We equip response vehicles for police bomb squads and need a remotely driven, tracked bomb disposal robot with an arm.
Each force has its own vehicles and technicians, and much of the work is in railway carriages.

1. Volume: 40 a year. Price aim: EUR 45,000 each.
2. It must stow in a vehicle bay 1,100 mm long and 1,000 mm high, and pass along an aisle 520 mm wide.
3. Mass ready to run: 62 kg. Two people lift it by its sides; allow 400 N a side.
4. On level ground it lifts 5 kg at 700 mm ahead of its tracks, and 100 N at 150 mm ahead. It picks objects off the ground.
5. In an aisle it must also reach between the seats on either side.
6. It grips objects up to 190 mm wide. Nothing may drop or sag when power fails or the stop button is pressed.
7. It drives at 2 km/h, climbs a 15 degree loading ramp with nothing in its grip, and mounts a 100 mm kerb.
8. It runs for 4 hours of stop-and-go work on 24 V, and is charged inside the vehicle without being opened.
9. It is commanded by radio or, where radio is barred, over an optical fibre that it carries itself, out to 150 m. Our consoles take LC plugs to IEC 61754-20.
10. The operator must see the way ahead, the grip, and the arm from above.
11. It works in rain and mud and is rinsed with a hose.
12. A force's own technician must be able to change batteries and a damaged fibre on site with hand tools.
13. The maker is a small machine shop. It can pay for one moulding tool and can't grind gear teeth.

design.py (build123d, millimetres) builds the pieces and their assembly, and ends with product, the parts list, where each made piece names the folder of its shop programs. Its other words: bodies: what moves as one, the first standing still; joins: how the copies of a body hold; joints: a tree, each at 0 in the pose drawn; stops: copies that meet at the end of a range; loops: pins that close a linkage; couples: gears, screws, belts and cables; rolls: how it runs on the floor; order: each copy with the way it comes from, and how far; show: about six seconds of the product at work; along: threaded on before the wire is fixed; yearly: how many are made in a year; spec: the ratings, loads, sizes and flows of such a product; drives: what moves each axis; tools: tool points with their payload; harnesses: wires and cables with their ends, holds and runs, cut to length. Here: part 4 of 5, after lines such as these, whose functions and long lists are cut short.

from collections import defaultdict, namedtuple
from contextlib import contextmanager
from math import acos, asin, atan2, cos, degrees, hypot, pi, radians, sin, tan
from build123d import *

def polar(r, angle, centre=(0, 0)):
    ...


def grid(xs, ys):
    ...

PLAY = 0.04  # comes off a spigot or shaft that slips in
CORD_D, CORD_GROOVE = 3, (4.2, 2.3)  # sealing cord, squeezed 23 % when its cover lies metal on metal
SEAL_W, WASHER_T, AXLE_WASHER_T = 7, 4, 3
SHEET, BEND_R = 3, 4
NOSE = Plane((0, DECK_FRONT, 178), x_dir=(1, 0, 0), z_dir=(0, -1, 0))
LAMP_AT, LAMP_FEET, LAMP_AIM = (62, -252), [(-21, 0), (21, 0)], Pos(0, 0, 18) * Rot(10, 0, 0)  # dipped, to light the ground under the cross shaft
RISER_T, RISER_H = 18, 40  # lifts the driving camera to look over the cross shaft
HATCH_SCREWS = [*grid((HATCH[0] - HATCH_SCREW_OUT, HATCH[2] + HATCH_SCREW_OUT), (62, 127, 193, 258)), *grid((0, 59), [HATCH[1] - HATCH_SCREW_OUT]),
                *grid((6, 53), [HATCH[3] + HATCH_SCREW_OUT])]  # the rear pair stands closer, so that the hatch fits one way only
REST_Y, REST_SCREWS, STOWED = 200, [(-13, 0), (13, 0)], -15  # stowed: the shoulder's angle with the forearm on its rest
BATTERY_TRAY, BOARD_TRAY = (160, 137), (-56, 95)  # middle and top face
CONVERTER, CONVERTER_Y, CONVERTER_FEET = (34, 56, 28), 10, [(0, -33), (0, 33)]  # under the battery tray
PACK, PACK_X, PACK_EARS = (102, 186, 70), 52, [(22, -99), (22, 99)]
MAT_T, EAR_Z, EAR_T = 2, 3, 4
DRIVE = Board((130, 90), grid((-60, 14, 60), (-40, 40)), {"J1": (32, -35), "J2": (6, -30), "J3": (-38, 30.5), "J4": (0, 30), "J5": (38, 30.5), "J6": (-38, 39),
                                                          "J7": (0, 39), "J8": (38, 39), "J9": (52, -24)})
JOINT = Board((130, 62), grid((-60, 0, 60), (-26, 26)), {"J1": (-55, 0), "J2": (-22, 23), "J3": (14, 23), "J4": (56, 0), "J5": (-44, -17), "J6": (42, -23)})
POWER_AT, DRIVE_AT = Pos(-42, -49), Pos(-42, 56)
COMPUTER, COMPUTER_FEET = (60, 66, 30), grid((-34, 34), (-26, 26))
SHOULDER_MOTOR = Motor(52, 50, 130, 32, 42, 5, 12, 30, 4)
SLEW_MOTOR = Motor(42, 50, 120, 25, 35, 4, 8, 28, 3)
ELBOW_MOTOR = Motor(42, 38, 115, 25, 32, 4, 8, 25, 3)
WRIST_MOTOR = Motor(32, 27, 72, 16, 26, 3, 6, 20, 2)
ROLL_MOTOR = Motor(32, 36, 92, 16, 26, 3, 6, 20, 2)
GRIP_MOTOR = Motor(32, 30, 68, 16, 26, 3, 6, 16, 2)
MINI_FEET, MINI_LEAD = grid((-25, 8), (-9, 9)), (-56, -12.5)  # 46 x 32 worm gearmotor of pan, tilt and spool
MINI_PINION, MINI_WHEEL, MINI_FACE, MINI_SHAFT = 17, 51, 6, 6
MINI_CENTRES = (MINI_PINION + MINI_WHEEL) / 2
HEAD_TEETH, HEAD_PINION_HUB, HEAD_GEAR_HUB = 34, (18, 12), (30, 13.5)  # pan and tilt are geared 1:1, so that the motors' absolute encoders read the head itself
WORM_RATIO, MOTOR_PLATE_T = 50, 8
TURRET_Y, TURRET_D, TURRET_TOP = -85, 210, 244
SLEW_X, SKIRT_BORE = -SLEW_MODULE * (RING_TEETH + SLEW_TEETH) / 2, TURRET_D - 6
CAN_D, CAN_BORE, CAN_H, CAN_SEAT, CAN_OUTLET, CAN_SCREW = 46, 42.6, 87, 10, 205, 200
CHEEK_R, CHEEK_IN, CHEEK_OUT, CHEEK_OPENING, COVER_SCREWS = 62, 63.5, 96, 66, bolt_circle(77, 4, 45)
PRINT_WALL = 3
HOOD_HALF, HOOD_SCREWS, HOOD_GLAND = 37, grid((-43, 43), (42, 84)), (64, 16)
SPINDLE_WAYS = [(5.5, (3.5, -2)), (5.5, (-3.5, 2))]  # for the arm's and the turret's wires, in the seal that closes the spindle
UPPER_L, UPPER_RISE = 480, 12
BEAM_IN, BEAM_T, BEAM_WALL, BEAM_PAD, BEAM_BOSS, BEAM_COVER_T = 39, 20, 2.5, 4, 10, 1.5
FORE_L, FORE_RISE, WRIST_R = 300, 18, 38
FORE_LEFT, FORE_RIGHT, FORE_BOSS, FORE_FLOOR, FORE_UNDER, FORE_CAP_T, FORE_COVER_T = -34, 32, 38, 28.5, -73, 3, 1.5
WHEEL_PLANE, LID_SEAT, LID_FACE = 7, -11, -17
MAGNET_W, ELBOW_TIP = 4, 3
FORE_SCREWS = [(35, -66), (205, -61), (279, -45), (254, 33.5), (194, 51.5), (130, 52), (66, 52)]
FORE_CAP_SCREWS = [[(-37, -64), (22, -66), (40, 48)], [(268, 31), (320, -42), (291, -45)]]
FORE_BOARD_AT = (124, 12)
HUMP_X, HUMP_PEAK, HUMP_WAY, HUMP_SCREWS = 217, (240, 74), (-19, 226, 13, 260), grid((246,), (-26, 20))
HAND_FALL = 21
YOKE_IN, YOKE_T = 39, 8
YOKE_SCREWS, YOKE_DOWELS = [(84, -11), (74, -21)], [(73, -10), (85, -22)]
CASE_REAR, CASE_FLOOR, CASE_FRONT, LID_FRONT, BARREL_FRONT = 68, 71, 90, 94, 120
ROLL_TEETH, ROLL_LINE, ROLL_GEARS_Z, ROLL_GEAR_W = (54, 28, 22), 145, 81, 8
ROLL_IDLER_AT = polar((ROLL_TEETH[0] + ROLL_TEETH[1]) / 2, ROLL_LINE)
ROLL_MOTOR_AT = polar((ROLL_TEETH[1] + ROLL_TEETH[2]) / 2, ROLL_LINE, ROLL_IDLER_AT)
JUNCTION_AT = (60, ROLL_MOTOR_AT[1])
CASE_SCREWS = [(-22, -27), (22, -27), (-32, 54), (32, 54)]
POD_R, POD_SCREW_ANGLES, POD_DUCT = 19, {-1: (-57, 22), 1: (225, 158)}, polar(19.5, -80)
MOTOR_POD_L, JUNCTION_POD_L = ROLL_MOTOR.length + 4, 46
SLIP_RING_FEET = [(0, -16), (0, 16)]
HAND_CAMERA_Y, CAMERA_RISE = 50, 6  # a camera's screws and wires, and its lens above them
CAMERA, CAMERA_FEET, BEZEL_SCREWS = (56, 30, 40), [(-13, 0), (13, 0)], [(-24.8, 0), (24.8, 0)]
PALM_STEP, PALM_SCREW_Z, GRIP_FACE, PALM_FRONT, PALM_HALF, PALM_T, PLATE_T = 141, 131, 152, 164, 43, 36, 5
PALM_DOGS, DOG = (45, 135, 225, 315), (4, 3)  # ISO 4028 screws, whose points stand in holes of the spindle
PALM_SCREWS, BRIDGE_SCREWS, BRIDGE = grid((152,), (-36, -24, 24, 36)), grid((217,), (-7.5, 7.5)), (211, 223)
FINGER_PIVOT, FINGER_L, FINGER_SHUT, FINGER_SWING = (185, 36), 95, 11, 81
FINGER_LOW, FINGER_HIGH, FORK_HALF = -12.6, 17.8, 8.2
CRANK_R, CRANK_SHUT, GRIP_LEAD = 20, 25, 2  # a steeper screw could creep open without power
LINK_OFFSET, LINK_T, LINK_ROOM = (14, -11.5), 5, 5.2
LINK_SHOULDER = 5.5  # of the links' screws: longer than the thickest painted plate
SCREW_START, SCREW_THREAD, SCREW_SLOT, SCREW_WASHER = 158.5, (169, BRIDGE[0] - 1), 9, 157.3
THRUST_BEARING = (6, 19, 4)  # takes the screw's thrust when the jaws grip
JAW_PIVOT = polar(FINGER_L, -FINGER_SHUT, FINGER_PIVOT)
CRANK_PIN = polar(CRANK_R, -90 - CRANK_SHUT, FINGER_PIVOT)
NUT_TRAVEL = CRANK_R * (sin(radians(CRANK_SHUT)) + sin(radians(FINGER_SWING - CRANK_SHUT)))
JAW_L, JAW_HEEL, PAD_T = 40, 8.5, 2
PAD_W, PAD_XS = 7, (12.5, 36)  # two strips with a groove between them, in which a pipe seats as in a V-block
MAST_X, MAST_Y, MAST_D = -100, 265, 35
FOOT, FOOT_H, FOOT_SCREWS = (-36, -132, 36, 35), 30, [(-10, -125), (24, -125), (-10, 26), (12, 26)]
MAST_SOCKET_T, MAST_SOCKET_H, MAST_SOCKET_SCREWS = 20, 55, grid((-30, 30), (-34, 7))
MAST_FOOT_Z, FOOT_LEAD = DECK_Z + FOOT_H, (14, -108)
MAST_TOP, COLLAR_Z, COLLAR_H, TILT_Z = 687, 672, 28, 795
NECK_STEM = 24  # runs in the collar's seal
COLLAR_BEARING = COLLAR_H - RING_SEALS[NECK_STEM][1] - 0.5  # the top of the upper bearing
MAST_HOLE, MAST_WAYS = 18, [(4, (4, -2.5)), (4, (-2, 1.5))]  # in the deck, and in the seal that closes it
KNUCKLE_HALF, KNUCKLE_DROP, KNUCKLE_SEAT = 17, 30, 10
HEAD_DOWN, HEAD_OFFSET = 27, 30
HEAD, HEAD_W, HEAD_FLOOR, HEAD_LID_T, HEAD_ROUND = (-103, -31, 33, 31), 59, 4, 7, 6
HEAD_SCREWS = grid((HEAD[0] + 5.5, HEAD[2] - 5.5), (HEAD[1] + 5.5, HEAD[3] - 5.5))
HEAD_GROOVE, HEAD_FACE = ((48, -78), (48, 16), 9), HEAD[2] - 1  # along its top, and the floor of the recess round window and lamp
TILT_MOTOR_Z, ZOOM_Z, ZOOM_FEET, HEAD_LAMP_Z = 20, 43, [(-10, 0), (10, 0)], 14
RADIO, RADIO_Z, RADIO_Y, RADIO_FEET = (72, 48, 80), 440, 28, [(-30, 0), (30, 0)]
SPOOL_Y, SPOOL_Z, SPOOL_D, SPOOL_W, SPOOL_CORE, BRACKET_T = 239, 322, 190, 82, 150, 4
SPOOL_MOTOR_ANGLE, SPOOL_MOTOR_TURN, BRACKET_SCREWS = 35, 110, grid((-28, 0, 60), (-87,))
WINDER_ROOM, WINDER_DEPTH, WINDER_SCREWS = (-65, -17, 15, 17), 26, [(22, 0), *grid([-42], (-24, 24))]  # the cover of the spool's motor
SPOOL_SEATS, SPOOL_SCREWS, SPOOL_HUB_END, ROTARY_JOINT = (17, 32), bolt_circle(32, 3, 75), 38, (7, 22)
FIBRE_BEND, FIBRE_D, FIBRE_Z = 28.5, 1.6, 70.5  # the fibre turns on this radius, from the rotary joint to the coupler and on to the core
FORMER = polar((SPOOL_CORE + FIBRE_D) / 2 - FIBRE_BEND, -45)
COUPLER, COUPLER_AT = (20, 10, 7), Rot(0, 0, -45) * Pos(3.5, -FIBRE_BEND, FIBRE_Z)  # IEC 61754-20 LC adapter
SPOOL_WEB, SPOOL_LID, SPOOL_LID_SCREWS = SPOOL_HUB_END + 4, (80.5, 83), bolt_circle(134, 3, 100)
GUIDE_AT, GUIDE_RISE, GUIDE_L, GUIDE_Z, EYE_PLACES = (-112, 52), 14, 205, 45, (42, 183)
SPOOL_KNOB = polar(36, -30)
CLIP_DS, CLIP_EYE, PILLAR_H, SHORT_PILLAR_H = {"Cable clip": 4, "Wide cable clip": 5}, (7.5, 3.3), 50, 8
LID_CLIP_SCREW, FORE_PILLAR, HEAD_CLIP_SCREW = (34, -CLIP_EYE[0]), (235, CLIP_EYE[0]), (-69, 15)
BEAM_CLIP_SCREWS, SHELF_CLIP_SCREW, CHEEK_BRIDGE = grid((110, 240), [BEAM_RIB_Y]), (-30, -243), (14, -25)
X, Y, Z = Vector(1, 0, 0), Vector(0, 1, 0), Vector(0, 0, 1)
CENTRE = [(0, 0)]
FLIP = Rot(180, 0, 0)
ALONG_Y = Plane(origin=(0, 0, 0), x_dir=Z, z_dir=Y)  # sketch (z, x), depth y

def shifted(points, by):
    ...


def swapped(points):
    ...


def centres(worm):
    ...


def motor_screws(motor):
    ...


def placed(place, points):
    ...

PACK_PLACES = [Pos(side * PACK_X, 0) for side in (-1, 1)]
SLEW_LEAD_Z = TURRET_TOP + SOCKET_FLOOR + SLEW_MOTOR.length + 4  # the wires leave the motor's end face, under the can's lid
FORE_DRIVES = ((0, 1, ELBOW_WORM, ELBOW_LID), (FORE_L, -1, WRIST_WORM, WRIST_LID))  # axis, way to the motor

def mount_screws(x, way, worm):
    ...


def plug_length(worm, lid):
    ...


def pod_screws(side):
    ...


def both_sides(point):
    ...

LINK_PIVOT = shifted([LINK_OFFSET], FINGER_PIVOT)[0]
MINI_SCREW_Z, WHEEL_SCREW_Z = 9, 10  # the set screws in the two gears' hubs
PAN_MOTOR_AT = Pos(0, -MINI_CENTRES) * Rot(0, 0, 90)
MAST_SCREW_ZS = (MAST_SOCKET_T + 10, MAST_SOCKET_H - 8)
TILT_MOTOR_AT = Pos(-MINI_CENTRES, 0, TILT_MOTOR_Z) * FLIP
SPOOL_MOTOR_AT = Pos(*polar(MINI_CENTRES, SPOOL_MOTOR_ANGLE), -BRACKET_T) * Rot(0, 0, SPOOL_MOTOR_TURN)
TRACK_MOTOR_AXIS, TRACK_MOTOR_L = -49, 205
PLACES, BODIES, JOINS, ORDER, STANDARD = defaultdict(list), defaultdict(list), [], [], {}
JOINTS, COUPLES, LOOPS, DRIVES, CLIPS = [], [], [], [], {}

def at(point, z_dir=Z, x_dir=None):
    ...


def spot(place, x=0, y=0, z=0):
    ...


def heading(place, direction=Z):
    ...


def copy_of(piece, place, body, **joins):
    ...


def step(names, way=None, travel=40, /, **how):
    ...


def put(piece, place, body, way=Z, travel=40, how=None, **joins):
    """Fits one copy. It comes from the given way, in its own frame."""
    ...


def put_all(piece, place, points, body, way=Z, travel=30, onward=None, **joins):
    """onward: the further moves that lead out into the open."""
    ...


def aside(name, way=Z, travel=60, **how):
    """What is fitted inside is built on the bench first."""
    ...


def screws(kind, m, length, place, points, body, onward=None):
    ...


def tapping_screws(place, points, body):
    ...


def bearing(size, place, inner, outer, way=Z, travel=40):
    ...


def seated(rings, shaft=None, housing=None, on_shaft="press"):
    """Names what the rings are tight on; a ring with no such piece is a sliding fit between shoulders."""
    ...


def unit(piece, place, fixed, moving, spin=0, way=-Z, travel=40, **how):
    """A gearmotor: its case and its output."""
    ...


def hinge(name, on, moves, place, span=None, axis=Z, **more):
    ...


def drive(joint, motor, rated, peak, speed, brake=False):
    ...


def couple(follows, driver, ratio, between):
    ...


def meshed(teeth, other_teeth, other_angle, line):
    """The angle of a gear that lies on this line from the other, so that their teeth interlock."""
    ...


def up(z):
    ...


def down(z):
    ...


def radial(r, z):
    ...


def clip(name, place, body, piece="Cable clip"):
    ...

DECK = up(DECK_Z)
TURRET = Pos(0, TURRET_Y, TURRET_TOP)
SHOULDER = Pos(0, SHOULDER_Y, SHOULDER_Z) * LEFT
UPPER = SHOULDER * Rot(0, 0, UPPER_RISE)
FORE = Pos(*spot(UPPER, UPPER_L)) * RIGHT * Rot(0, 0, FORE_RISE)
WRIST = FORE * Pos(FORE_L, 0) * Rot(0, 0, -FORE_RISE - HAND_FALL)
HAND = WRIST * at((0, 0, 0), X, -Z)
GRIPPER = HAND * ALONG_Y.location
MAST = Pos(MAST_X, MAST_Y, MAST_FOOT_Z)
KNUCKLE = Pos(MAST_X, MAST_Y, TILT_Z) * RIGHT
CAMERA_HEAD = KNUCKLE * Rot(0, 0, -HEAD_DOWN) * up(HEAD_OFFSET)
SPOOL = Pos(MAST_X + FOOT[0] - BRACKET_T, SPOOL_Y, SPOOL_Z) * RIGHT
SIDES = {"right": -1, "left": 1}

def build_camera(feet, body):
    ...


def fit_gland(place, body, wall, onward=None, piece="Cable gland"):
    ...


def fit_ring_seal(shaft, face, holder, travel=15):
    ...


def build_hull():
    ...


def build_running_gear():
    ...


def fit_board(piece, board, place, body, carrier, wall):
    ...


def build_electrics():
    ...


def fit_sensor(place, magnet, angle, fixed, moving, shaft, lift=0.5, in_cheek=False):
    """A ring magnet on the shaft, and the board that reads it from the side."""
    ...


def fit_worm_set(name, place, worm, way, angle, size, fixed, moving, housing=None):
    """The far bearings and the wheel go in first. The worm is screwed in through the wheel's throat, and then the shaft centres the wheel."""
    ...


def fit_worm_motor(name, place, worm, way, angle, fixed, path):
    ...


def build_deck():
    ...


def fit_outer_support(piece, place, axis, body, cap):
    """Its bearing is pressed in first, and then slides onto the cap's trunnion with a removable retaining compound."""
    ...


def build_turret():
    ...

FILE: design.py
def build_forearm():
    arm = put("Forearm", FORE, "forearm")
    joints = (("Elbow", "upper arm", 180 - UPPER_RISE - FORE_RISE, 45, 18), ("Wrist", "hand", -FORE_RISE - HAND_FALL, 150, 16))
    motors = []
    for (x, way, worm, lid), (name, moving, angle, sensor, draw) in zip(FORE_DRIVES, joints):
        axis, place = FORE * Pos(x, 0), FORE * Pos(x, 0, WHEEL_PLANE)
        shaft = fit_worm_set(name, place, worm, way, angle, lid.bearing, "forearm", moving)
        put(f"{name} plug", place * at((way * (plug_length(worm, lid) - lid.mouth), -centres(worm), 0), -way * X), "forearm")
        rings = bearing(lid.bearing, axis * up(LID_FACE + 2), moving, "forearm", -Z)
        seated([rings], shaft)
        put(f"{name} lid", axis, "forearm", -Z)
        screws("Button", lid.m, 12, axis * down(LID_FACE), [(u, -v) for u, v in lid.screws], "forearm")
        fit_sensor(axis * down(LID_FACE), lid.magnet, -sensor, "forearm", moving, shaft)
        put(f"Lip seal {worm.shaft}", axis * up(FORE_BOSS - SEAL_W), "forearm", press=arm)
        motors.append(fit_worm_motor(name, place, worm, way, angle, "forearm", [heading(FORE, way * draw * X), heading(FORE, -70 * Z)]))
        screws("Sunk", 4, 12, FORE * up(FORE_RIGHT), mount_screws(x, way, worm), "forearm")
    fit_board("Joint board", JOINT, FORE * Pos(*FORE_BOARD_AT) * down(FORE_FLOOR), "forearm", arm, FORE_RIGHT - FORE_FLOOR)
    put("Pillar", FORE * Pos(*FORE_PILLAR) * down(FORE_FLOOR), "forearm")
    clip("wrist", FORE * Pos(*FORE_PILLAR) * down(FORE_FLOOR - PILLAR_H) * Rot(0, 0, 90), "forearm")
    for mouth in (down(LID_FACE - MAGNET_W - 1), up(BEAM_IN + BEAM_BOSS + ELBOW_TIP)):
        put("Cable guide", FORE * mouth, "upper arm", glue="Elbow shaft-1")
    put("Short pillar", FORE * Pos(*LID_CLIP_SCREW) * down(LID_FACE), "forearm")
    clip("elbow", FORE * Pos(*LID_CLIP_SCREW) * down(LID_FACE - SHORT_PILLAR_H) * Rot(0, 0, -90), "forearm")
    for piece, points in zip(("Elbow cap", "Wrist cap"), FORE_CAP_SCREWS):
        put(piece, FORE, "forearm", -Z)
        screws("Sunk", 3, 12, FORE * down(FORE_LEFT - FORE_CAP_T), [(x, -y) for x, y in points], "forearm")
    put("Wrist grommet", WRIST * down(-BEAM_IN - 7), "forearm", glue="Wrist cap-1")
    put("Forearm cover", FORE, "forearm", -Z)
    screws("Button", 3, 8, FORE * down(FORE_LEFT - FORE_COVER_T), [(x, -y) for x, y in FORE_SCREWS], "forearm")
    put("Wrist hatch", FORE, "forearm", Y)
    screws("Cap", 4, 12, FORE * ALONG_Y.location * up(WRIST_R + 4), swapped(HUMP_SCREWS), "forearm")
    put("Right yoke", WRIST * up(YOKE_IN), "hand")
    put("Axle washer", WRIST * up(YOKE_IN + YOKE_T), "hand")
    screws("Button", 6, 12, WRIST * up(YOKE_IN + YOKE_T + AXLE_WASHER_T), CENTRE, "hand")
    with aside("hand", path=[heading(WRIST, 100 * X)]):
        case = build_hand()
    fit_outer_support("Left yoke", WRIST * up(-YOKE_IN - YOKE_T), WRIST, "hand", "Wrist cap-1")
    for face, side in ((up(YOKE_IN + YOKE_T), 1), (down(-YOKE_IN - YOKE_T), -1)):
        put_all("Dowel 4x14", WRIST * face * up(-14), [(x, side * y) for x, y in YOKE_DOWELS], "hand", press=case)
        screws("Button", 5, 20, WRIST * face, [(x, side * y) for x, y in YOKE_SCREWS], "hand")
    hinge("elbow", "upper arm", "forearm", FORE, [-1, 270], after={"shoulder": 90})
    hinge("wrist", "forearm", "hand", WRIST, [-67, 113], after={"elbow": 90})
    for (x, _, worm, _), name, ratio in zip(FORE_DRIVES, ("Elbow", "Wrist"), (WORM_RATIO, -WORM_RATIO)):
        joint = f"{name.lower()} worm"
        hinge(joint, "forearm", joint, FORE * Pos(x, -centres(worm), WHEEL_PLANE), axis=X)
        couple(joint, name.lower(), ratio, [f"{name} worm-1", f"{name} wheel-1"])
    drive("elbow", motors[0], 70, 86, 15, True)
    drive("wrist", motors[1], 21, 32, 20)


def build_hand():
    spindle_teeth, idler_teeth, pinion_teeth = ROLL_TEETH
    idler_spin = meshed(idler_teeth, spindle_teeth, 0, ROLL_LINE)
    spin = meshed(pinion_teeth, idler_teeth, idler_spin, ROLL_LINE)
    motor_at, idler_at, junction = (HAND * Pos(*p, CASE_REAR) for p in (ROLL_MOTOR_AT, ROLL_IDLER_AT, JUNCTION_AT))
    floor, gears = up(CASE_FLOOR - CASE_REAR), up(ROLL_GEARS_Z - CASE_REAR)
    case = put("Roll case", HAND, "hand")
    motor = unit("Roll gearmotor", motor_at, "hand", "roll pinion", spin)
    screws("Button", 3, 8, motor_at * floor, motor_screws(ROLL_MOTOR), "hand")
    put("Grommet", motor_at * floor * Pos(*POD_DUCT), "hand", glue=case)
    put("Motor pod", motor_at, "hand", -Z, 90)
    tapping_screws(motor_at * floor, pod_screws(-1), "hand")
    with aside("junction pod", heading(HAND, -Z), 20):
        put("Junction pod", junction, "hand")
        fit_gland(junction * down(-JUNCTION_POD_L), "hand", PRINT_WALL, piece="Hand gland")
    tapping_screws(junction * floor, pod_screws(1), "hand")
    step([copy_of("Slip ring", HAND * up(CASE_FLOOR), "hand"), copy_of("Slip ring rotor", HAND * up(CASE_FLOOR + 1), "gripper")], heading(HAND))
    screws("Button", 3, 6, HAND * up(CASE_FLOOR + 3), SLIP_RING_FEET, "hand")
    pinion = put("Roll pinion", motor_at * gears * Rot(0, 0, spin), "roll pinion", glue=motor[1])
    put("Dowel 6x26", idler_at, "hand", press=case)
    idler = put("Roll idler", idler_at * gears * up(0.1) * Rot(0, 0, idler_spin), "roll idler")
    with aside("roll housing", heading(HAND), 30):
        housing = put("Roll housing", HAND, "hand")
        front = bearing("6808", HAND * up(BARREL_FRONT - 7), "gripper", "hand")
        with aside("roll spindle", heading(HAND, -Z), 60):
            spindle = put("Roll spindle", HAND, "gripper")
            rear = bearing("6808", HAND * down(CASE_FRONT + 8), "gripper", "hand", -Z, 60)
        feet = HAND * Pos(0, HAND_CAMERA_Y)
        with aside("hand camera", heading(HAND), 30):
            camera = build_camera(feet * up(LID_FRONT), "hand")
        screws("Button", 3, 10, feet * down(CASE_FRONT), CAMERA_FEET, "hand")
        put("Cable bush", feet * down(CASE_FRONT), "hand", travel=13, glue=camera)
    seated([front], spindle, housing)
    seated([rear], spindle)
    screws("Button", 3, 10, HAND * up(LID_FRONT), CASE_SCREWS, "hand")
    with aside("gripper", heading(HAND), 70):
        build_gripper()
    for angle in PALM_DOGS:
        put("Dog screw", HAND * Rot(0, 0, angle) * radial(25 - PLAY / 2, PALM_SCREW_Z), "gripper", travel=10)
    hinge("hand roll", "hand", "gripper", HAND * up(LID_FRONT))
    hinge("roll idler", "hand", "roll idler", idler_at * gears)
    hinge("roll pinion", "hand", "roll pinion", motor_at)
    couple("roll idler", "hand roll", -spindle_teeth / idler_teeth, [idler, spindle])
    couple("roll pinion", "roll idler", -idler_teeth / pinion_teeth, [pinion, idler])
    drive("hand roll", motor, 6, 9, 60, True)
    return case


def build_gripper():
    put("Palm", HAND, "gripper")
    motor = unit("Grip gearmotor", HAND * up(GRIP_FACE), "gripper", "grip screw", travel=60)
    JOINS.append(["Slip ring rotor-1", motor[0], "press"])  # the rotor's two-pole plug is pushed into the motor's socket by hand
    screws("Sunk", 3, 16, HAND * up(PALM_FRONT), motor_screws(GRIP_MOTOR), "gripper")
    put("Thrust washer", HAND * up(SCREW_WASHER), "gripper")
    screw = put("Grip screw", HAND, "grip screw")  # it slides on the motor's key, so that the motor bears no thrust
    lead_nut = put("Grip nut", GRIPPER * Pos(CRANK_PIN[0], 0), "grip nut", X, 60)
    with aside("screw bridge", heading(HAND), 20):
        bridge = put("Screw bridge", GRIPPER, "gripper")
        put("Screw bush", HAND * up(SCREW_THREAD[1] + THRUST_BEARING[2] + 0.5), "gripper", -Z, press=bridge)
        put("Thrust bearing", HAND * up(SCREW_THREAD[1]), "gripper", -Z)
    under = GRIPPER * down(-PALM_T / 2)
    plates = [put("Palm plate", under, "gripper")]
    screws("Sunk", 4, 12, under * up(PLATE_T), PALM_SCREWS + BRIDGE_SCREWS, "gripper")
    JOINTS.append({"name": "grip", "type": "slide", "on": "gripper", "moves": "grip nut", "at": spot(GRIPPER, CRANK_PIN[0]), "axis": heading(HAND), "range": [0, round(NUT_TRAVEL, 1)]})
    hinge("grip screw", "gripper", "grip screw", HAND * up(GRIP_FACE))
    couple("grip screw", "grip", -360 / GRIP_LEAD, [screw, lead_nut])
    drive("grip", motor, 3000, 3700, 1.33)
    for name, side in SIDES.items():
        finger, jaw, link = (f"{name} {part}" for part in ("finger", "jaw", "link"))
        on = lambda point: GRIPPER * Pos(point[0], side * point[1])
        shut = Rot(0, 0, -side * FINGER_SHUT)
        link_end = shifted([LINK_OFFSET], JAW_PIVOT)[0]
        put("Finger link", on(LINK_PIVOT) * shut * up(FINGER_LOW - LINK_ROOM), link)
        put("Shoulder screw", on(LINK_PIVOT) * down(FINGER_LOW - LINK_ROOM - LINK_SHOULDER), link)
        with aside(finger, heading(GRIPPER, side * Y), 50):
            lever = put(f"{name.capitalize()} finger", on(FINGER_PIVOT) * shut, finger)
            tip = put("Jaw", on(JAW_PIVOT) * (FLIP if side < 0 else Location()), jaw, X)
            put_all("Jaw pad", on((JAW_PIVOT[0], PAD_T)) * at((0, 0, 0), -side * Y, X), grid(PAD_XS, [0]), jaw, glue=tip)
            put("Dowel 6x30", on(JAW_PIVOT) * up(FINGER_LOW + 0.2), finger, press=lever)
            put("Dowel 5x30", on(CRANK_PIN) * up(FINGER_LOW + 0.2), finger, press=lever)
        put("Shoulder screw", on(link_end) * down(FINGER_LOW - LINK_SHOULDER), jaw)
        hinge(finger, "gripper", finger, on(FINGER_PIVOT))
        hinge(link, "gripper", link, on(LINK_PIVOT) * up(-PALM_T / 2))
        hinge(jaw, finger, jaw, on(JAW_PIVOT))
        LOOPS.append({"between": [link, jaw], "at": spot(on(link_end), z=FINGER_LOW - 2), "axis": heading(GRIPPER)})
        LOOPS.append({"between": ["grip nut", finger], "type": "slot", "along": heading(GRIPPER, Y), "at": spot(on(CRANK_PIN)), "axis": heading(GRIPPER)})
    plates.append(put("Palm plate", GRIPPER * up(PALM_T / 2), "gripper"))
    screws("Sunk", 4, 12, GRIPPER * up(PALM_T / 2 + PLATE_T), PALM_SCREWS + BRIDGE_SCREWS, "gripper")
    put_all("Dowel 6x45", GRIPPER * up(-22.5), both_sides(FINGER_PIVOT), "gripper", travel=50, press=plates)


def fit_gear(piece, place, body, way=Z):
    gear = put(piece, place, body, way, 60)
    screws("Set", 4, 6, place * radial(16, WHEEL_SCREW_Z), CENTRE, body)
    return gear


def fit_pinion(piece, place, body, way=Z):
    """Its screw bears on the flat of the motor's shaft."""
    pinion, (m, length) = put(piece, place, body, way), {"Small pinion": (3, 4), "Head pinion": (4, 6)}[piece]
    screws("Set", m, length, place * radial(2.5 + length, MINI_SCREW_Z), CENTRE, body)
    return pinion


def build_head():
    spin = meshed(HEAD_TEETH, HEAD_TEETH, 0, 180)
    put("Knuckle", KNUCKLE, "pan tube")
    with aside("head case", -X, 40):
        case = put("Head case", CAMERA_HEAD, "head")
        rings = [bearing("6804", CAMERA_HEAD * up(HEAD_FLOOR - z), "pan tube", "head", travel=80) for z in (14, 7)]
    seated(rings, housing=case)
    gear = fit_gear("Head gear", CAMERA_HEAD * up(HEAD_FLOOR), "pan tube")
    clip("head", CAMERA_HEAD * Pos(*HEAD_CLIP_SCREW, HEAD_FLOOR) * Rot(0, 0, 90), "head")
    put_all("Motor spacer", CAMERA_HEAD * up(HEAD_FLOOR), placed(TILT_MOTOR_AT, MINI_FEET[:2]), "head", travel=60)
    with aside("tilt drive", -X, 60):
        motor = unit("Head gearmotor", CAMERA_HEAD * TILT_MOTOR_AT, "head", "tilt pinion", -spin)
        pinion = fit_pinion("Head pinion", CAMERA_HEAD * Pos(-MINI_CENTRES, 0, HEAD_FLOOR + 1) * Rot(0, 0, spin), "tilt pinion", -Z)
    screws("Sunk", 3, 25, CAMERA_HEAD * FLIP, placed(TILT_MOTOR_AT, MINI_FEET[:2]), "head")
    put("Head lamp", CAMERA_HEAD * radial(HEAD_FACE, HEAD_LAMP_Z), "head", glue=case)
    put("Head window", CAMERA_HEAD * radial(HEAD[2] - 1.5, ZOOM_Z), "head", glue=case)
    with aside("head lid", -X, 40):
        put("Head lid", CAMERA_HEAD, "head")
        put("Zoom camera", CAMERA_HEAD, "head", -Z)
        screws("Cap", 3, 8, CAMERA_HEAD * up(HEAD_W + 3), ZOOM_FEET, "head")
    screws("Cap", 3, 8, CAMERA_HEAD * up(HEAD_W + 3), HEAD_SCREWS, "head")
    hinge("tilt", "pan tube", "head", CAMERA_HEAD, [HEAD_DOWN - 45, HEAD_DOWN + 90])
    hinge("tilt pinion", "head", "tilt pinion", CAMERA_HEAD * Pos(-MINI_CENTRES, 0, TILT_MOTOR_Z))
    couple("tilt pinion", "tilt", 1, [pinion, gear])
    drive("tilt", motor, 1.4, 2, 60)


def build_mast():
    spin = meshed(HEAD_TEETH, HEAD_TEETH, 0, -90)
    put("Mast seal", MAST * up(-FOOT_H), "hull", glue="Deck-1")
    with aside("mast foot"):
        foot = put("Mast foot", MAST * up(-FOOT_H), "hull")
        fit_gland(MAST * Pos(*FOOT_LEAD), "hull", 3, piece="Lead gland")
        motor = unit("Head gearmotor", MAST * up(-3) * PAN_MOTOR_AT, "hull", "pan pinion", spin - 90, travel=50)
        screws("Sunk", 3, 8, MAST * PAN_MOTOR_AT, MINI_FEET, "hull")
        pinion = fit_pinion("Head pinion", MAST * Pos(0, -MINI_CENTRES, 0.5) * Rot(0, 0, spin), "pan pinion")
        lower = bearing("6804", MAST * up(-7), "pan tube", "hull")
    screws("Sunk", 5, 35, MAST, FOOT_SCREWS, "hull")
    with aside("pan tube", Z, 30):
        tube = put("Pan tube", MAST, "pan tube")
        gear = fit_gear("Head gear", MAST, "pan tube", -Z)
    with aside("mast", Z, 560):
        fit_ring_seal(MAST_D, MAST * up(MAST_SOCKET_H), put("Mast socket", MAST, "hull"))
        put("Mast tube", MAST * up(MAST_SOCKET_T), "hull")
        screws("Set", 5, 6, MAST * radial(MAST_D / 2 + 6, 0), grid([0], MAST_SCREW_ZS), "hull")
        clamp = Pos(MAST_X, MAST_Y, RADIO_Z)
        with aside("radio", Z, 300):
            put("Radio clamp", clamp, "hull")
            put("Radio", clamp * at((0, RADIO_Y, 0), Y, -X), "hull")
            screws("Cap", 4, 16, clamp * at((0, RADIO_Y - 10, 0), -Y, X), RADIO_FEET, "hull")
        screws("Set", 5, 6, clamp * at((0, -MAST_D / 2 - 6, 0), -Y), CENTRE, "hull")
        top = Pos(MAST_X, MAST_Y, COLLAR_Z) * Rot(0, 0, 150)
        ring = put("Mast collar", top, "hull")
        put("Thumb screw", top * radial(MAST_D / 2 + 10, 10), "hull")
    for point in MAST_SOCKET_SCREWS:
        screws("Cap", 4, 20, MAST * up(MAST_SOCKET_T - 7), [point], "hull", [[0, 0, 8], [3 * point[0], 0, 0]])
    seated([lower], tube, foot, "glue")
    seated([bearing("6804", top * up(COLLAR_BEARING - 7), "pan tube", "hull", travel=100)], tube, ring, "glue")
    fit_ring_seal(NECK_STEM, top * up(COLLAR_H), ring, 100)
    put("Neck", top * up(COLLAR_H), "pan tube", travel=100)
    with aside("head", Z, 30):
        build_head()
    screws("Set", 5, 6, KNUCKLE * at((16, 9 - KNUCKLE_DROP, 0), X), CENTRE, "pan tube")
    hinge("pan", "hull", "pan tube", MAST, [-180, 180])
    hinge("pan pinion", "hull", "pan pinion", MAST * Pos(0, -MINI_CENTRES, -3))
    couple("pan pinion", "pan", -1, [pinion, gear])
    drive("pan", motor, 1.4, 2, 60)


def build_spool():
    spin = meshed(MINI_PINION, MINI_WHEEL, 90, SPOOL_MOTOR_ANGLE)
    pinion_at = SPOOL * Pos(*polar(MINI_CENTRES, SPOOL_MOTOR_ANGLE))
    with aside("spool", -X, 30):
        fit_ring_seal(MINI_SHAFT, pinion_at * up(-1), put("Spool bracket", SPOOL, "hull"))
        motor = unit("Spool gearmotor", SPOOL * SPOOL_MOTOR_AT, "hull", "spool pinion", spin - SPOOL_MOTOR_TURN)
        screws("Sunk", 3, 8, SPOOL * SPOOL_MOTOR_AT * up(BRACKET_T), MINI_FEET, "hull")
        pinion = fit_pinion("Small pinion", pinion_at * Rot(0, 0, spin) * down(14), "spool pinion", -Z)
        with aside("spool hub", -X, 40):
            put("Spool hub", SPOOL, "spool")
            gear = fit_gear("Small gear", SPOOL * Rot(0, 0, 90) * down(14.5), "spool")
            with aside("spool axle", -X, 90):
                axle = put("Spool axle", SPOOL, "hull")
                rings = [bearing("6901", SPOOL * up(z), "hull", "spool", way) for z, way in zip(SPOOL_SEATS, (-Z, Z))]
                joint = SPOOL * up(SPOOL_HUB_END)
                step([copy_of("Optical joint", joint, "hull", glue=axle), copy_of("Optical joint rotor", joint, "spool")], -X)
        put("Axle nut", SPOOL * down(-BRACKET_T), "hull")
    seated(rings, axle)
    screws("Sunk", 5, 12, SPOOL, BRACKET_SCREWS, "hull")
    with aside("winder cover", path=[[30, 0, 0], [0, -40, 0]]):  # its grommet is on the wires before they are soldered
        cover = put("Winder cover", SPOOL * SPOOL_MOTOR_AT, "hull")
        put("Sealing grommet", SPOOL * SPOOL_MOTOR_AT * at((MINI_LEAD[0], WINDER_ROOM[1] - PRINT_WALL, MINI_LEAD[1]), -Y), "hull", travel=10, glue=cover)
    screws("Button", 3, 8, SPOOL * SPOOL_MOTOR_AT * down(-4), WINDER_SCREWS, "hull")
    with aside("drum", -X, 90):
        drum = put("Spool", SPOOL, "spool")
        put("Fibre coupler", SPOOL * COUPLER_AT, "spool", glue=drum)
        put("Tether", SPOOL, "spool", how={"in_place": "wound"}, linked=drum)  # its free end, which runs through the eyes to the console, is left off
    screws("Cap", 4, 12, SPOOL * up(SPOOL_WEB), SPOOL_SCREWS, "spool")
    put("Rotor grommet", SPOOL * up(SPOOL_WEB), "spool", travel=50, press=[drum, "Optical joint rotor-1"])  # it turns the rotor, and yields to the drum's run-out
    with aside("spool lid", -X, 30):
        put("Spool lid", SPOOL, "spool")
        put("Spool knob", SPOOL * Pos(*SPOOL_KNOB, SPOOL_LID[1]), "spool")
        screws("Button", 4, 10, SPOOL * Pos(*SPOOL_KNOB) * down(SPOOL_LID[0]), CENTRE, "spool")
    tapping_screws(SPOOL * up(SPOOL_LID[1]), SPOOL_LID_SCREWS, "spool")
    post = SPOOL * Pos(*GUIDE_AT) * Rot(0, 0, 180 - GUIDE_RISE)
    put("Guide post", post, "hull")
    screws("Cap", 5, 12, post * down(-BRACKET_T), CENTRE, "hull")
    rod = post * at((-8, 0, GUIDE_Z), X, -Z)
    put("Guide rod", rod, "hull", travel=20)
    screws("Set", 4, 6, post * up(GUIDE_Z + 8.5), CENTRE, "hull")
    for z in EYE_PLACES:
        put("Guide eye", rod * up(z), "hull", travel=GUIDE_L - z + 5)
        screws("Set", 4, 5, rod * at((0, -7.5, z + 11), -Y), CENTRE, "hull")
    hinge("spool", "hull", "spool", SPOOL * up(SPOOL_SEATS[0]))
    hinge("spool pinion", "hull", "spool pinion", pinion_at)
    couple("spool pinion", "spool", -MINI_WHEEL / MINI_PINION, [pinion, gear])
    drive("spool", motor, 0.5, 0.6, 540)  # 0.7 m/s on the bare core; the clutch slips to the robot's speed and keeps the fibre taut


def close_hatch():
    for place in PACK_PLACES:
        pack = Pos(0, *BATTERY_TRAY) * up(MAT_T) * place
        from_under_deck = [[2 * PACK_X, 0, 0]] if pack.position.X < 0 else []
        put("Battery pack", pack, "hull", how={"path": [*from_under_deck, [0, 0, 105], [200, 0, 0]]})
        screws("Cap", 4, 10, pack * up(EAR_Z + EAR_T), PACK_EARS, "hull", [[0, 0, 100], [200, 0, 0]])
    put("Hatch seal", DECK * up(-CORD_GROOVE[1] / 2), "hull", glue="Deck-1")
    with aside("hatch", path=[[0, 0, 25], [200, 0, 0]]):
        put("Hatch", DECK, "hull")
        put("Arm rest", DECK * at((0, REST_Y, SHEET), -Y, X), "hull", Y)
        screws("Button", 4, 16, DECK * Pos(0, REST_Y) * FLIP, REST_SCREWS, "hull")
    for point in HATCH_SCREWS:
        screws("Button", 4, 8, DECK * up(SHEET), [point], "hull")


for build in (build_hull, build_running_gear, build_electrics, build_deck, build_turret, build_mast, build_spool, close_hatch):
    build()


# ======== Wiring
HARNESSES = []


def plug(board, ref, **more):
    return {"board": board, "ref": ref, "keyed": "label and wire colour", **more}


def lead(on, point, out, row, by="lead", **more):
    """An end on a bought unit, in the unit's own frame."""
    piece, number = on.rsplit("-", 1)
    place = PLACES[piece][int(number) - 1]
    return {"on": on, "by": by, "at": spot(place, *point), "out": heading(place, out), "row": heading(place, row), **more}


def inline(by, point, out, row, mates, **more):
    """One half of a plug pair under the hatch, where deck, arm and mast part from the hull."""
    return {"by": by, "at": list(point), "out": list(out), "row": list(row), "mates": mates, "body": "hull", "keyed": "number of poles", **more}


def through(place, *points):
    return [spot(place, *p) for p in points]


def gland_grip(number, piece="Cable gland"):
    place = PLACES[piece][number - 1]
    return {"by": f"{piece}-{number}", "at": spot(place, z=14), "along": heading(place)}


def pillar_tie(number):
    return {"tie": f"Pillar-{number}", "at": spot(PLACES["Pillar"][number - 1], -5.7, 0, PILLAR_H - 5), "along": [0, 0, 1]}


def clips(*names):
    return {name: CLIPS[name] for name in names}


def wires(a, b, cores, first=1, other_first=1):
    """Cores (net, wire, amps) from pin to pin, in order."""
    return [[net, f"{a}.{first + k}", f"{b}.{other_first + k}", wire, amps] for k, (net, wire, amps) in enumerate(cores)]


def pair(plus, minus, size, amps, colours=("red", "black")):
    return [(net, f"{size} {colour}", amps) for net, colour in zip((plus, minus), colours)]


def motor_pair(n, size, amps):
    return pair(f"M{n}A", f"M{n}B", size, amps, ("brown", "blue"))


def brake_pair(net, size="AWG26 PTFE"):
    return pair("RELEASE", net, size, 0.6, ("red", "violet"))


def fine_stranded(cores):
    return [(net, wire.replace("PTFE", "PTFE flex"), amps) for net, wire, amps in cores]


def bus(supply, video, size, amps):
    """supply and video are the nets' names at the end toward the power board."""
    named = lambda first, second: second if first == second else f"{first}>{second}"
    hot, cold = pair(named(supply, "+24V"), "GND", size, amps)
    sign = pair(named(video + "+", "VIDEO+"), named(video + "-", "VIDEO-"), "AWG28 PTFE", 0.02, ("white", "grey"))
    branch = lambda rail: rail if supply == "+24V" else f"{supply}_{rail.strip('+')}>{rail}"
    return [hot, (branch("+12V"), "AWG26 PTFE orange", 0.5), CAN[0], sign[0], cold, (branch("RELEASE"), "AWG26 PTFE violet", 0.7), CAN[1], sign[1]]


def camera_feed(video, rail="+12V"):
    return pair(rail, "GND", "AWG26 PTFE", 0.4, ("orange", "black")) + pair(video + "+", video + "-", "AWG28 PTFE", 0.02, ("white", "grey"))


def sensor(*signals):
    return pair("+3V3", "GND", "AWG28 PTFE", 0.02) + [(net, f"AWG28 PTFE {colour}", 0.01) for net, colour in zip(signals, ("yellow", "green"))]


def harness(name, after, ends, runs, holds=None, **conductors):
    HARNESSES.append({"name": name, "after": after, "ends": ends, "holds": holds or {}, "runs": runs, **conductors})


def link(name, after, a, b, way, cores, holds=None, cover=None):
    harness(name, after, {"a": a, "b": b}, [{"via": ["a", *way, "b"], **({"cover": cover} if cover else {})}], holds, wires=wires("a", "b", cores))


def cable(name, after, a, b, way, holds, cover=None, **kind):
    run = ["a", *way, "b"]
    harness(name, after, {"a": a, "b": b}, [{"via": run, "cover": cover} if cover else run], holds, cables=[{"from": "a", "to": "b", **kind}])


CAN = pair("CANH", "CANL", "AWG28 PTFE", 0.05, ("yellow", "green"))  # CAN and video pairs are twisted before they are bundled
MAIN_WIRE, WIDE_CUPS = "6 mm2 silicone", {"mm2": 6}  # behind the 30 A breakers, on XT60 plugs with 4.3 mm solder cups
PATCH = {"kind": "slim Cat6 patch cable", "d": 3.8, "amps": 0.5}
TRAY_BENCH, TRAY_IN = CLIPS["charge rear"]["by"], {"after": "@battery tray"}  # what runs under the battery tray is clipped to it on the bench
POWER_BOARD, DRIVE_BOARD, HULL_BOARD, ARM_BOARD = "Power board-1", "Drive board-1", "Joint board-1", "Joint board-2"


def wire_hull():
    bench = "Computer-1"
    link("Drive supply", bench, plug(POWER_BOARD, "J3", **WIDE_CUPS), plug(DRIVE_BOARD, "J1", **WIDE_CUPS), [85, [-8, -55, 158]], pair("GND", "DRIVE>+24V", MAIN_WIRE, 27, ("black", "red")))
    link("Drive bus", bench, plug(POWER_BOARD, "J5"), plug(DRIVE_BOARD, "J2"), [65, [-23, -44, 130]], [("GND", "AWG24 PTFE black", 0.1), *CAN,
         ("DRIVE_12V>+12V", "AWG26 PTFE orange", 0.1), ("DRIVE_RELEASE>RELEASE", "AWG24 PTFE violet", 1.6), ("GAUGE", "AWG28 PTFE white", 0.01)], cover="twisted")
    link("Hull bus", bench, plug(POWER_BOARD, "J6"), plug(HULL_BOARD, "J1"), [155, [20, -124, 160], [45, -100, 168], [68, -78, 150]], bus("AUX", "HEAD", "AWG20 PTFE", 4), cover="twisted")
    link("Computer", bench, plug(POWER_BOARD, "J8"), lead(bench, (-22, 15, COMPUTER[2]), Z, Y, "JST XH 11"), [110, [8, -144, 146], [34, -128, 152]],
         [*pair("+12V", "GND", "AWG22 PTFE", 1.5, ("orange", "black")), *CAN, ("WATCHDOG", "AWG28 PTFE violet", 0.01),
          *(core for video in ("HEAD", "HAND", "NOSE") for core in camera_feed(video)[2:])], cover="twisted")
    link("Nose camera", bench, plug(POWER_BOARD, "J9", fitted_in_place=True), lead("Camera module-1", (0, 0, 18), -Z, X, pitch=1),
         [200, [-45, -150, 160], [-10, -165, 178], *through(NOSE.location, (0, 0, -2), (0, 4, 11.5), (0, RISER_H - 5, 11.5), (0, RISER_H, RISER_T + 4))], camera_feed("NOSE", "NOSE_12V"), cover="twisted")
    cable("Nose lamp", bench, plug(POWER_BOARD, "J10", fitted_in_place=True), lead("Nose lamp-1", spot(LAMP_AIM, y=16), Vector(heading(LAMP_AIM, Y)), X),
          [110, [-72, -158, 168], "gland", 80, [-62, -238, 168], "shelf", 140, [0, -240, 154], [25, -216, 155], [48, -203, 162]], {"gland": gland_grip(1), **clips("shelf")},
          kind="2x0.25 cable", d=4.2, cores=[["LAMP_12V", "1", "1", "brown", 0.4], ["GND", "2", "2", "blue", 0.4]])
    for number, (name, side), n, power, signals in zip((1, 2), SIDES.items(), (1, 3), ("J3", "J5"), ("J6", "J8")):
        motor, x = f"Track gearmotor-{number}", placed(DRIVE_AT, [DRIVE.plugs[power]])[0][0]
        tail = lambda inward: lead(motor, (TRACK_MOTOR_L, -side * 18, TRACK_MOTOR_AXIS - inward), X, Z)
        ways = {"right": ([135, [x + 6, 24, 156], [-54, 30, 148], [-54, 50, 118]], [65, [x - 3, 41, 128], [-84, 56, 122]]),
                "left": ([132, [x + 8, 27, 151], [30, 32, 141], [52, 54, 118]], [120, [x + 8, 44, 126], [40, 52, 112], [74, 60, 112]])}[name]
        link(f"{name.capitalize()} track motor", bench, plug(DRIVE_BOARD, power), tail(12), ways[0], motor_pair(n, "AWG14 silicone", 11))
        link(f"{name.capitalize()} track brake and encoder", bench, plug(DRIVE_BOARD, signals), tail(-12), ways[1], brake_pair(f"BRAKE{n}", "AWG24 PTFE") + sensor(f"ENC{n}A", f"ENC{n}B"))
    tray, terminals = TRAY_IN["after"], lambda piece: lead(f"{piece}-1", (0, 0, -26), -Z, X, "solder", **TRAY_IN)
    harness("Stop loop", TRAY_BENCH, {"board": plug(POWER_BOARD, "J4", **TRAY_IN), "key": terminals("Key switch"), "stop": terminals("Stop button")},
            [{"via": ["board", 195, [16, -84, 130], [34, -30, 128], [42, 40, 128], "stop front", 135, "stop rear", 95, [27, 246, 122], [18, 272, 134], "fork"], "cover": "sleeve"},
             ["fork", 36, "stop"], ["fork", 80, [65, 280, 148], "key"]],
            {**clips("stop front", "stop rear"), "fork": {"at": [28, 280, 146], "along": [1, 0, 0.3]}},
            wires=wires("board", "key", pair("KEY", "LOGIC", "AWG22 PTFE", 2, ("red", "orange"))) + wires("board", "stop", pair("LOGIC", "COIL", "AWG22 PTFE", 0.2, ("orange", "yellow")), 3))
    link("Charging lead", TRAY_BENCH, plug(POWER_BOARD, "J11", **TRAY_IN), terminals("Charging socket"),
         [170, [-58, -45, 146], [-48, -5, 156], [-45, 28, 146], [-43, 52, 128], "charge front", 135, "charge rear", 130, [-36, 250, 124], [-8, 278, 142]],
         pair("CHARGE", "GND", "AWG18 PTFE", 6), clips("charge front", "charge rear"))
    cable("Converter link", tray, lead(bench, (0, 20, COMPUTER[2]), Z, X, "RJ45"), lead("Fibre converter-1", (0, -CONVERTER[1] / 2, 16), -Y, X, "RJ45"),
          [285, [68, -88, 174], [50, -20, 165], [20, 42, 118], [4, 90, 116]], None, "spiral", **PATCH)  # wrapped, as it passes under the tray's edge
    # The battery leads are long enough to be plugged while a pack is held in the hatch
    for number, way in ((1, [260, [-92, -48, 182], [-100, -5, 196], [-60, 12, 196], [-20, 22, 190]]), (2, [275, [-36, -48, 184], [-10, -20, 197], [60, -12, 196], [86, 20, 190]])):
        pack = f"Battery pack-{number}"
        link(f"Battery {number}", tray, plug(POWER_BOARD, f"J{number}", **WIDE_CUPS), lead(pack, (36, -PACK[1] / 2, 48), -Y, X, "XT60", after=pack, keyed="label", **WIDE_CUPS),
             way, pair("GND", f"BAT{number}", MAIN_WIRE, 30, ("black", "red")))

def wire_arm():
    """The wires through turret, shoulder and elbow are fine-stranded and lie loose in a braid; they are clipped with each joint at the middle of its travel."""
    right, bench = -BEAM_IN - BEAM_T + 3.5, CLIPS["elbow"]["by"]
    parting, arm_way, turret_way = ("Micro-Fit 2x6", (-5, 15, 168)), *(point for _, point in SPINDLE_WAYS)
    harness("Arm tail", TRAY_IN["after"], {"power": plug(POWER_BOARD, "J7"), "drive": plug(DRIVE_BOARD, "J9"), "arm": inline(*parting, X, Y, "Arm.hull")},
            [["power", 55, [-6, -126, 138], "fork"], ["drive", 105, [14, -36, 128], [18, -88, 122], "fork"], ["fork", 18, "post"],
             ["post", 185, [26, -95, 168], [42, -20, 170], [38, 10, 168], "arm"]],
            {"fork": {"at": [16, -110, 126], "along": [1, 0, 0.6]}, "post": pillar_tie(1)},
            wires=wires("power", "arm", bus("ARM", "HAND", "AWG18 PTFE", 6)) + wires("drive", "arm", sensor("ANGLE"), 1, 9))
    harness("Arm", bench, {"hull": inline(*parting, -X, Y, "Arm tail.arm", fitted_in_place=True, after="Angle board-4"),
                           "angle": plug("Angle board-4", "J1", after="Angle board-4"), "forearm": plug(ARM_BOARD, "J1")},
            [{"via": ["hull", 315, [-46, 6, 172], [-56, -40, 178], [-50, -80, 178], *through(TURRET, (-14, -6, -68), (*arm_way, -40), (*arm_way, -14), (20, 0, 1)), "duct"], "cover": "braid"},
             ["duct", 125, *through(TURRET, (72, -14, 10), (76, -46, 18)), *through(SHOULDER, (24, -46, 76)), "cheek"], ["cheek", 55, *through(SHOULDER, (27, -8, 84)), "angle"],
             {"via": ["cheek", 290, *through(SHOULDER, (8, -6, 88), (0, 0, 72), (0, 0, -42)), *through(UPPER, (18, 0, right), (64, 4, -51)), "beam root"], "cover": "braid"},
             ["beam root", 132, "beam middle"],
             {"via": ["beam middle", 360, *through(UPPER, (330, 12, -50), (425, 3, -54), (UPPER_L - 18, 0, right)), *through(FORE, (0, 0, 42), (0, 0, -14), (14, 0, -27)), "elbow"], "cover": "braid"},
             ["elbow", 60, *through(FORE, (60, 6, -20)), "forearm"]],
            {"cheek": {"tie": "Left cheek-1", "at": spot(SHOULDER, *CHEEK_BRIDGE, CHEEK_IN + 10), "along": [0, 0, 1], "after": "Angle board-4"},
             **clips("duct", "beam root", "beam middle", "elbow")},
            wires=wires("hull", "forearm", fine_stranded(bus("+24V", "VIDEO", "AWG18 PTFE", 6))) + wires("hull", "angle", fine_stranded(sensor("ANGLE")), 9))
    parting = "Micro-Fit 2x2", (70, 30, 155)
    link("Turret angle tail", TRAY_IN["after"], plug(HULL_BOARD, "J5"), inline(*parting, X, Y, "Turret angle.a"), [135, [98, -50, 135], [104, 10, 152]], sensor("ANGLE1"))
    link("Turret angle", "Angle board-1", inline(*parting, -X, Y, "Turret angle tail.b", after="@shoulder motor"), plug("Angle board-1", "J1"),
         [135, [30, 15, 158], [12, -25, 172]], sensor("ANGLE1>ANGLE"))
    parting, outlet, open_can = ("Mini-Fit 2x4", (35, 40, 172)), Vector(polar(1, -CAN_OUTLET)), {"after": "Sealing grommet-2"}
    shoulder, brake, slew = motor_pair(2, "AWG18 PTFE", 5), brake_pair("BRAKE2", "AWG24 PTFE"), motor_pair(1, "AWG24 PTFE", 2.2) + brake_pair("BRAKE1")
    harness("Turret tail", TRAY_IN["after"],
            {"motor": plug(DRIVE_BOARD, "J4"), "brake": plug(DRIVE_BOARD, "J7"), "slew": plug(HULL_BOARD, "J2"), "turret": inline(*parting, X, Y, "Turret.hull")},
            [["motor", 45, [-38, 20, 144], "shoulder fork"], ["brake", 60, [-34, 38, 134], "shoulder fork"], ["shoulder fork", 85, [8, -12, 138], "fork"], ["slew", 35, [42, -40, 126], "fork"],
             ["fork", 24, "post"], ["post", 175, [34, -54, 160], [72, -15, 166], [80, 28, 172], "turret"]],
            {"shoulder fork": {"at": [-22, 12, 142], "along": [1, -0.8, 0]}, "fork": {"at": [26, -46, 126], "along": [0, -1, 0.2]}, "post": pillar_tie(2)},
            wires=wires("motor", "turret", shoulder) + wires("brake", "turret", brake, 1, 3) + wires("slew", "turret", slew, 1, 5))
    harness("Turret", "@shoulder motor",
            {"hull": inline(*parting, -X, Y, "Turret tail.turret", fitted_in_place=True),
             "shoulder": lead("Shoulder gearmotor-1", (*polar(25.5, -25), 10 - SHOULDER_MOTOR.length), Vector(polar(1, -25)) + 2 * Z, Y),
             "turret": lead("Slewing gearmotor-1", (-8 * outlet.X, -8 * outlet.Y, -SLEW_MOTOR.length), 3 * outlet - Z, outlet.cross(Z), "solder", pitch=1.2, **open_can)},
            [{"via": ["hull", 385, [-30, 38, 172], [-68, 5, 170], [-68, -60, 168], *through(TURRET, (-50, -12, -78), (-14, 0, -72), (*turret_way, -45), (*turret_way, -14), (-17, 9, 2)), "hood"],
              "cover": "braid"},
             ["hood", 15, "hood fork"], ["hood fork", 60, "shoulder"],
             {"via": ["hood fork", 145, *through(TURRET, (-HOOD_HALF, *HOOD_GLAND), (-70, 56, 28), (-98, 28, 64)), "can", 110, *through(TURRET, (-122, -10, 112), *((*polar(reach, CAN_OUTLET, (SLEW_X, 0)), SLEW_LEAD_Z - TURRET_TOP) for reach in (32, 18))), "turret"], "cover": "sleeve"}],
            {**clips("hood"), "can": {"tie": "Motor can-1", "at": spot(TURRET, *polar(CAN_D / 2 + 1.6, 150, (SLEW_X, 0)), 78), "along": [-0.3, -0.52, 0.8], **open_can},
             "hood fork": {"at": spot(TURRET, -28.5, 47, 6), "along": [0, 1, 0.3], "body": "turret"}},
            wires=wires("hull", "shoulder", fine_stranded(shoulder + brake)) + wires("hull", "turret", fine_stranded(slew), 5))
    link("Elbow motor", bench, plug(ARM_BOARD, "J2"), lead("Elbow gearmotor-1", (ELBOW_MOTOR.d / 2 - 0.5, 0, 10 - ELBOW_MOTOR.length), X, Z),
         [105, *through(FORE, (110, -16, -16), (142, -40, -28))], motor_pair(1, "AWG22 PTFE", 2.6) + brake_pair("BRAKE1"))
    link("Wrist motor", bench, plug(ARM_BOARD, "J3"), lead("Wrist gearmotor-1", (0.5 - WRIST_MOTOR.d / 2, 0, 10 - WRIST_MOTOR.length), -X, Z),
         [95, *through(FORE, (150, -14, -14), (184, -28, -24))], motor_pair(2, "AWG24 PTFE", 1.3))
    link("Elbow angle", bench, plug(ARM_BOARD, "J5"), plug("Angle board-2", "J1"), [90, *through(FORE, (68, 26, -18), (40, 20, -31))], sensor("ANGLE1>ANGLE"))
    link("Wrist angle", bench, plug(ARM_BOARD, "J6"), plug("Angle board-3", "J1"), [140, *through(FORE, (190, 26, -10), (255, 19, -30))], sensor("ANGLE2>ANGLE"))
    duct, aim = shifted([POD_DUCT], ROLL_MOTOR_AT)[0], Vector(POD_DUCT).normalized()
    harness("Hand", bench, {"board": plug(ARM_BOARD, "J4"), "camera": lead("Camera module-2", (0, 0, 18), -Z, X, "JST GH 4", fitted_in_place=True),
                            "roll": lead("Roll gearmotor-1", (15.4 * aim.X, 15.4 * aim.Y, -46), aim + Z, X, "solder", pitch=0.9),
                            "grip": lead("Slip ring-1", (11, 0, 4), X, Y, "solder")},
            [["board", 80, *through(FORE, (192, 6, -14)), "wrist"],
             {"via": ["wrist", 190, *through(FORE, (280, 0, -26), (FORE_L, 0, -42)), *through(HAND, (66, 4, -8), (76, 24, -26), (64, 44, -18)), "gland"], "cover": "braid"},
             ["gland", 95, *through(HAND, (58, 45, 62)), "case"], ["case", 65, *through(HAND, (8, 46, 80), (0, HAND_CAMERA_Y, 96)), "camera"],
             ["case", 50, *through(HAND, (24, 14, 75)), "grip"], ["case", 65, "gears"],
             {"via": ["gears", 77, *through(HAND, (-44, 29, 76), (-48, 21, 74), (*duct, 64), (*duct, 36)), "roll"], "dressed": True}],
            {**clips("wrist"), "gland": gland_grip(1, "Hand gland"),
             **{name: {"by": "glue", "on": "Roll case-1", "at": spot(HAND, x, 35, CASE_FLOOR + 2), "along": heading(HAND, -X), "after": "Slip ring-1"} for name, x in (("case", 32), ("gears", -30))}},
            wires=wires("board", "roll", motor_pair(3, "AWG26 PTFE", 0.7) + sensor("DATA", "CLOCK") + brake_pair("BRAKE3")) + wires("board", "grip", motor_pair(4, "AWG26 PTFE", 1.3), 9)
            + wires("board", "camera", camera_feed("VIDEO"), 11))


def wire_mast():
    can = lambda on, by, **more: lead(on, (MINI_LEAD[0], -12.2, MINI_LEAD[1]), -Y, Z, by, pitch=1.2, **more)
    parting = "Micro-Fit 2x9", (-12, 272, 172)
    tilt, pan, spool = motor_pair(3, "AWG26 PTFE", 0.3) + sensor("DATA"), motor_pair(4, "AWG26 PTFE", 0.3), motor_pair(2, "AWG26 PTFE", 0.8)
    camera = camera_feed("VIDEO") + pair("TX", "RX", "AWG28 PTFE", 0.01, ("violet", "green"))  # VISCA: zoom, focus and the lamp
    harness("Mast tail", TRAY_BENCH,
            {**{end: plug(HULL_BOARD, ref, **TRAY_IN) for end, ref in (("head", "J4"), ("winder", "J3"), ("count", "J6"))}, "mast": inline(*parting, X, Z, "Mast.hull")},
            [["head", 50, [66, 40, 128], "fork"], ["winder", 65, [48, 6, 126], "fork"], ["count", 90, [84, 20, 128], [52, 26, 128], "fork"],
             ["fork", 60, "mast front", 145, "mast rear", 105, [26, 270, 132], [32, 273, 158], "mast"]],
            {"fork": {"at": [40, 48, 124], "along": [-0.5, 1, 0]}, **clips("mast front", "mast rear")},
            wires=wires("head", "mast", tilt) + wires("head", "mast", pan + camera, 9, 6) + wires("count", "mast", sensor("ANGLE2"), 1, 14) + wires("winder", "mast", spool, 1, 17))
    harness("Mast", "Head window-1",
            {"hull": inline(*parting, -X, Z, "Mast tail.mast", fitted_in_place=True, after="@spool"),
             "pan": can("Head gearmotor-1", "lead"), "tilt": can("Head gearmotor-2", "solder"), "spool": can("Spool gearmotor-1", "solder", after="@spool"),
             "camera": lead("Zoom camera-1", (0, 16, ZOOM_Z), Y, X, "JST GH 8"), "lamp": lead("Head lamp-1", (0, 0, -5), -Z, Y, "solder")},
            [{"via": ["hull", 170, [-84, 264, 180], *through(MAST, *((*MAST_WAYS[0][1], z) for z in (-42, -27)), (16, -12, -16)), "motors"], "cover": "tape"},
             ["motors", 55, *through(MAST, (24, -78, -18)), "pan"],
             {"via": ["motors", 105, *through(MAST, (22, -80, -26), (16, -102, -24), (*FOOT_LEAD, -6)), "gland", 105, *through(MAST, (11, -112, 42), (-6, -118, 54), (-21, -107, 51)), "spool"], "cover": "shrink"},
             ["hull", 835, [-86, 274, 174], *through(MAST, *((*MAST_WAYS[1][1], z) for z in (-42, -27)), (0, 0, 0), (0, 0, 250), (0, 0, 500)), *through(KNUCKLE, (0, -12, 0), (0, 0, 12)),
              *through(CAMERA_HEAD, (0, 1, 14), (-3, 13, 25), (-30, 23, 20)), "case"],
             ["case", 45, *through(CAMERA_HEAD, (-91, 22, 20)), "tilt"], ["case", 130, *through(CAMERA_HEAD, (-86, 23, 22), (-60, 24, 42), (-14, 25, 44)), "camera"],
             ["camera", 80, *through(CAMERA_HEAD, (12, 24, 30), (19, 10, 18)), "lamp"]],
            {"case": CLIPS["head"], "gland": gland_grip(1, "Lead gland"), "motors": {"at": spot(MAST, 23, -45, -18), "along": [0, -1, 0]}},
            wires=wires("hull", "tilt", tilt) + wires("hull", "pan", pan, 6) + wires("hull", "camera", camera, 8) + wires("hull", "pan", sensor("ANGLE2"), 14, 3)
            + wires("hull", "spool", spool, 17) + wires("camera", "lamp", pair("LAMP", "GND", "AWG28 PTFE", 0.1), 7))
    cable("Radio link", TRAY_BENCH, lead("Computer-1", (18, 20, COMPUTER[2]), Z, X, "RJ45", **TRAY_IN),
          lead("Radio-1", (-20, -RADIO[2] / 2, 34), -Y, X, "M8 8", fitted_in_place=True, after="@mast"),
          [275, [86, -88, 178], [50, 0, 176], [6, 46, 132], [-18, 60, 126], "radio front", 145, "radio rear", 160, [-25, 268, 127], [-48, 284, 148], "gland", 195, [-70, 352, 235], [-78, 332, 310]],
          {**clips("radio front", "radio rear"), "gland": {**gland_grip(2), **TRAY_IN}}, **PATCH)
    # The converter's pigtail is threaded out through its gland, and fusion spliced to the rotary joint's outside the hull
    cable("Fibre", TRAY_BENCH, lead("Fibre converter-1", (0, CONVERTER[1] / 2, 16), Y, X), lead("Optical joint-1", (0, 0, -ROTARY_JOINT[1]), -Z, X, "weld", after="@spool"),
          [225, [-6, 266, 122], [-40, 284, 146], [-78, 292, 156], "gland", 215, [-96, 350, 250], [-78, 316, 304], [-72, 276, 320], "mast", 67, *through(SPOOL, (0, 0, -12))],
          {"gland": {**gland_grip(1, "Fibre gland"), **TRAY_IN},
           "mast": {"by": "tape", "on": "Mast tube-1", "at": [*polar(MAST_D / 2 + 1.7, -60, (MAST_X, MAST_Y)), SPOOL_Z], "along": [*polar(1, 30), 0], "after": "@spool"}}, kind="fibre", d=3)
    rise, turn = SPOOL_HUB_END + 7 + FIBRE_BEND, (-FIBRE_BEND, FIBRE_BEND)
    mouth = lambda side: lead("Fibre coupler-1", (side * COUPLER[0] / 2, 0, 0), side * X, Z, "LC")
    cable("Joint pigtail", "Rotor grommet-1", lead("Optical joint rotor-1", (0, 0, 7), Z, X), mouth(-1),
          [157, *through(SPOOL, (0, *polar(FIBRE_BEND, 135, (FIBRE_BEND, rise - FIBRE_BEND))), *((*polar(FIBRE_BEND, angle, turn), rise - 1) for angle in range(0, 181, 45)))],
          None, kind="fibre", d=FIBRE_D)
    cable("Tether end", "Tether-1", mouth(1), lead("Tether-1", (*polar(FIBRE_BEND, 293, FORMER), FIBRE_Z), Vector(polar(1, 203)), Z),
          [33.6, *through(SPOOL, (*polar(FIBRE_BEND, 260, FORMER), FIBRE_Z))], None, kind="fibre", d=FIBRE_D)


for wire in (wire_hull, wire_arm, wire_mast):
    wire()


# ======== The product
ALU, ALU_SHEET, ALU_HARD, STAINLESS = "aluminium 6061-T6", "aluminium 5052-H32", "aluminium 7075-T6", "stainless steel 303"
PALE, GREY, BLACK, RED, RUST = "#c9cde0 paint", "#55566a paint", "#2b262e paint", "#b3303f paint", "#7d4034 paint"
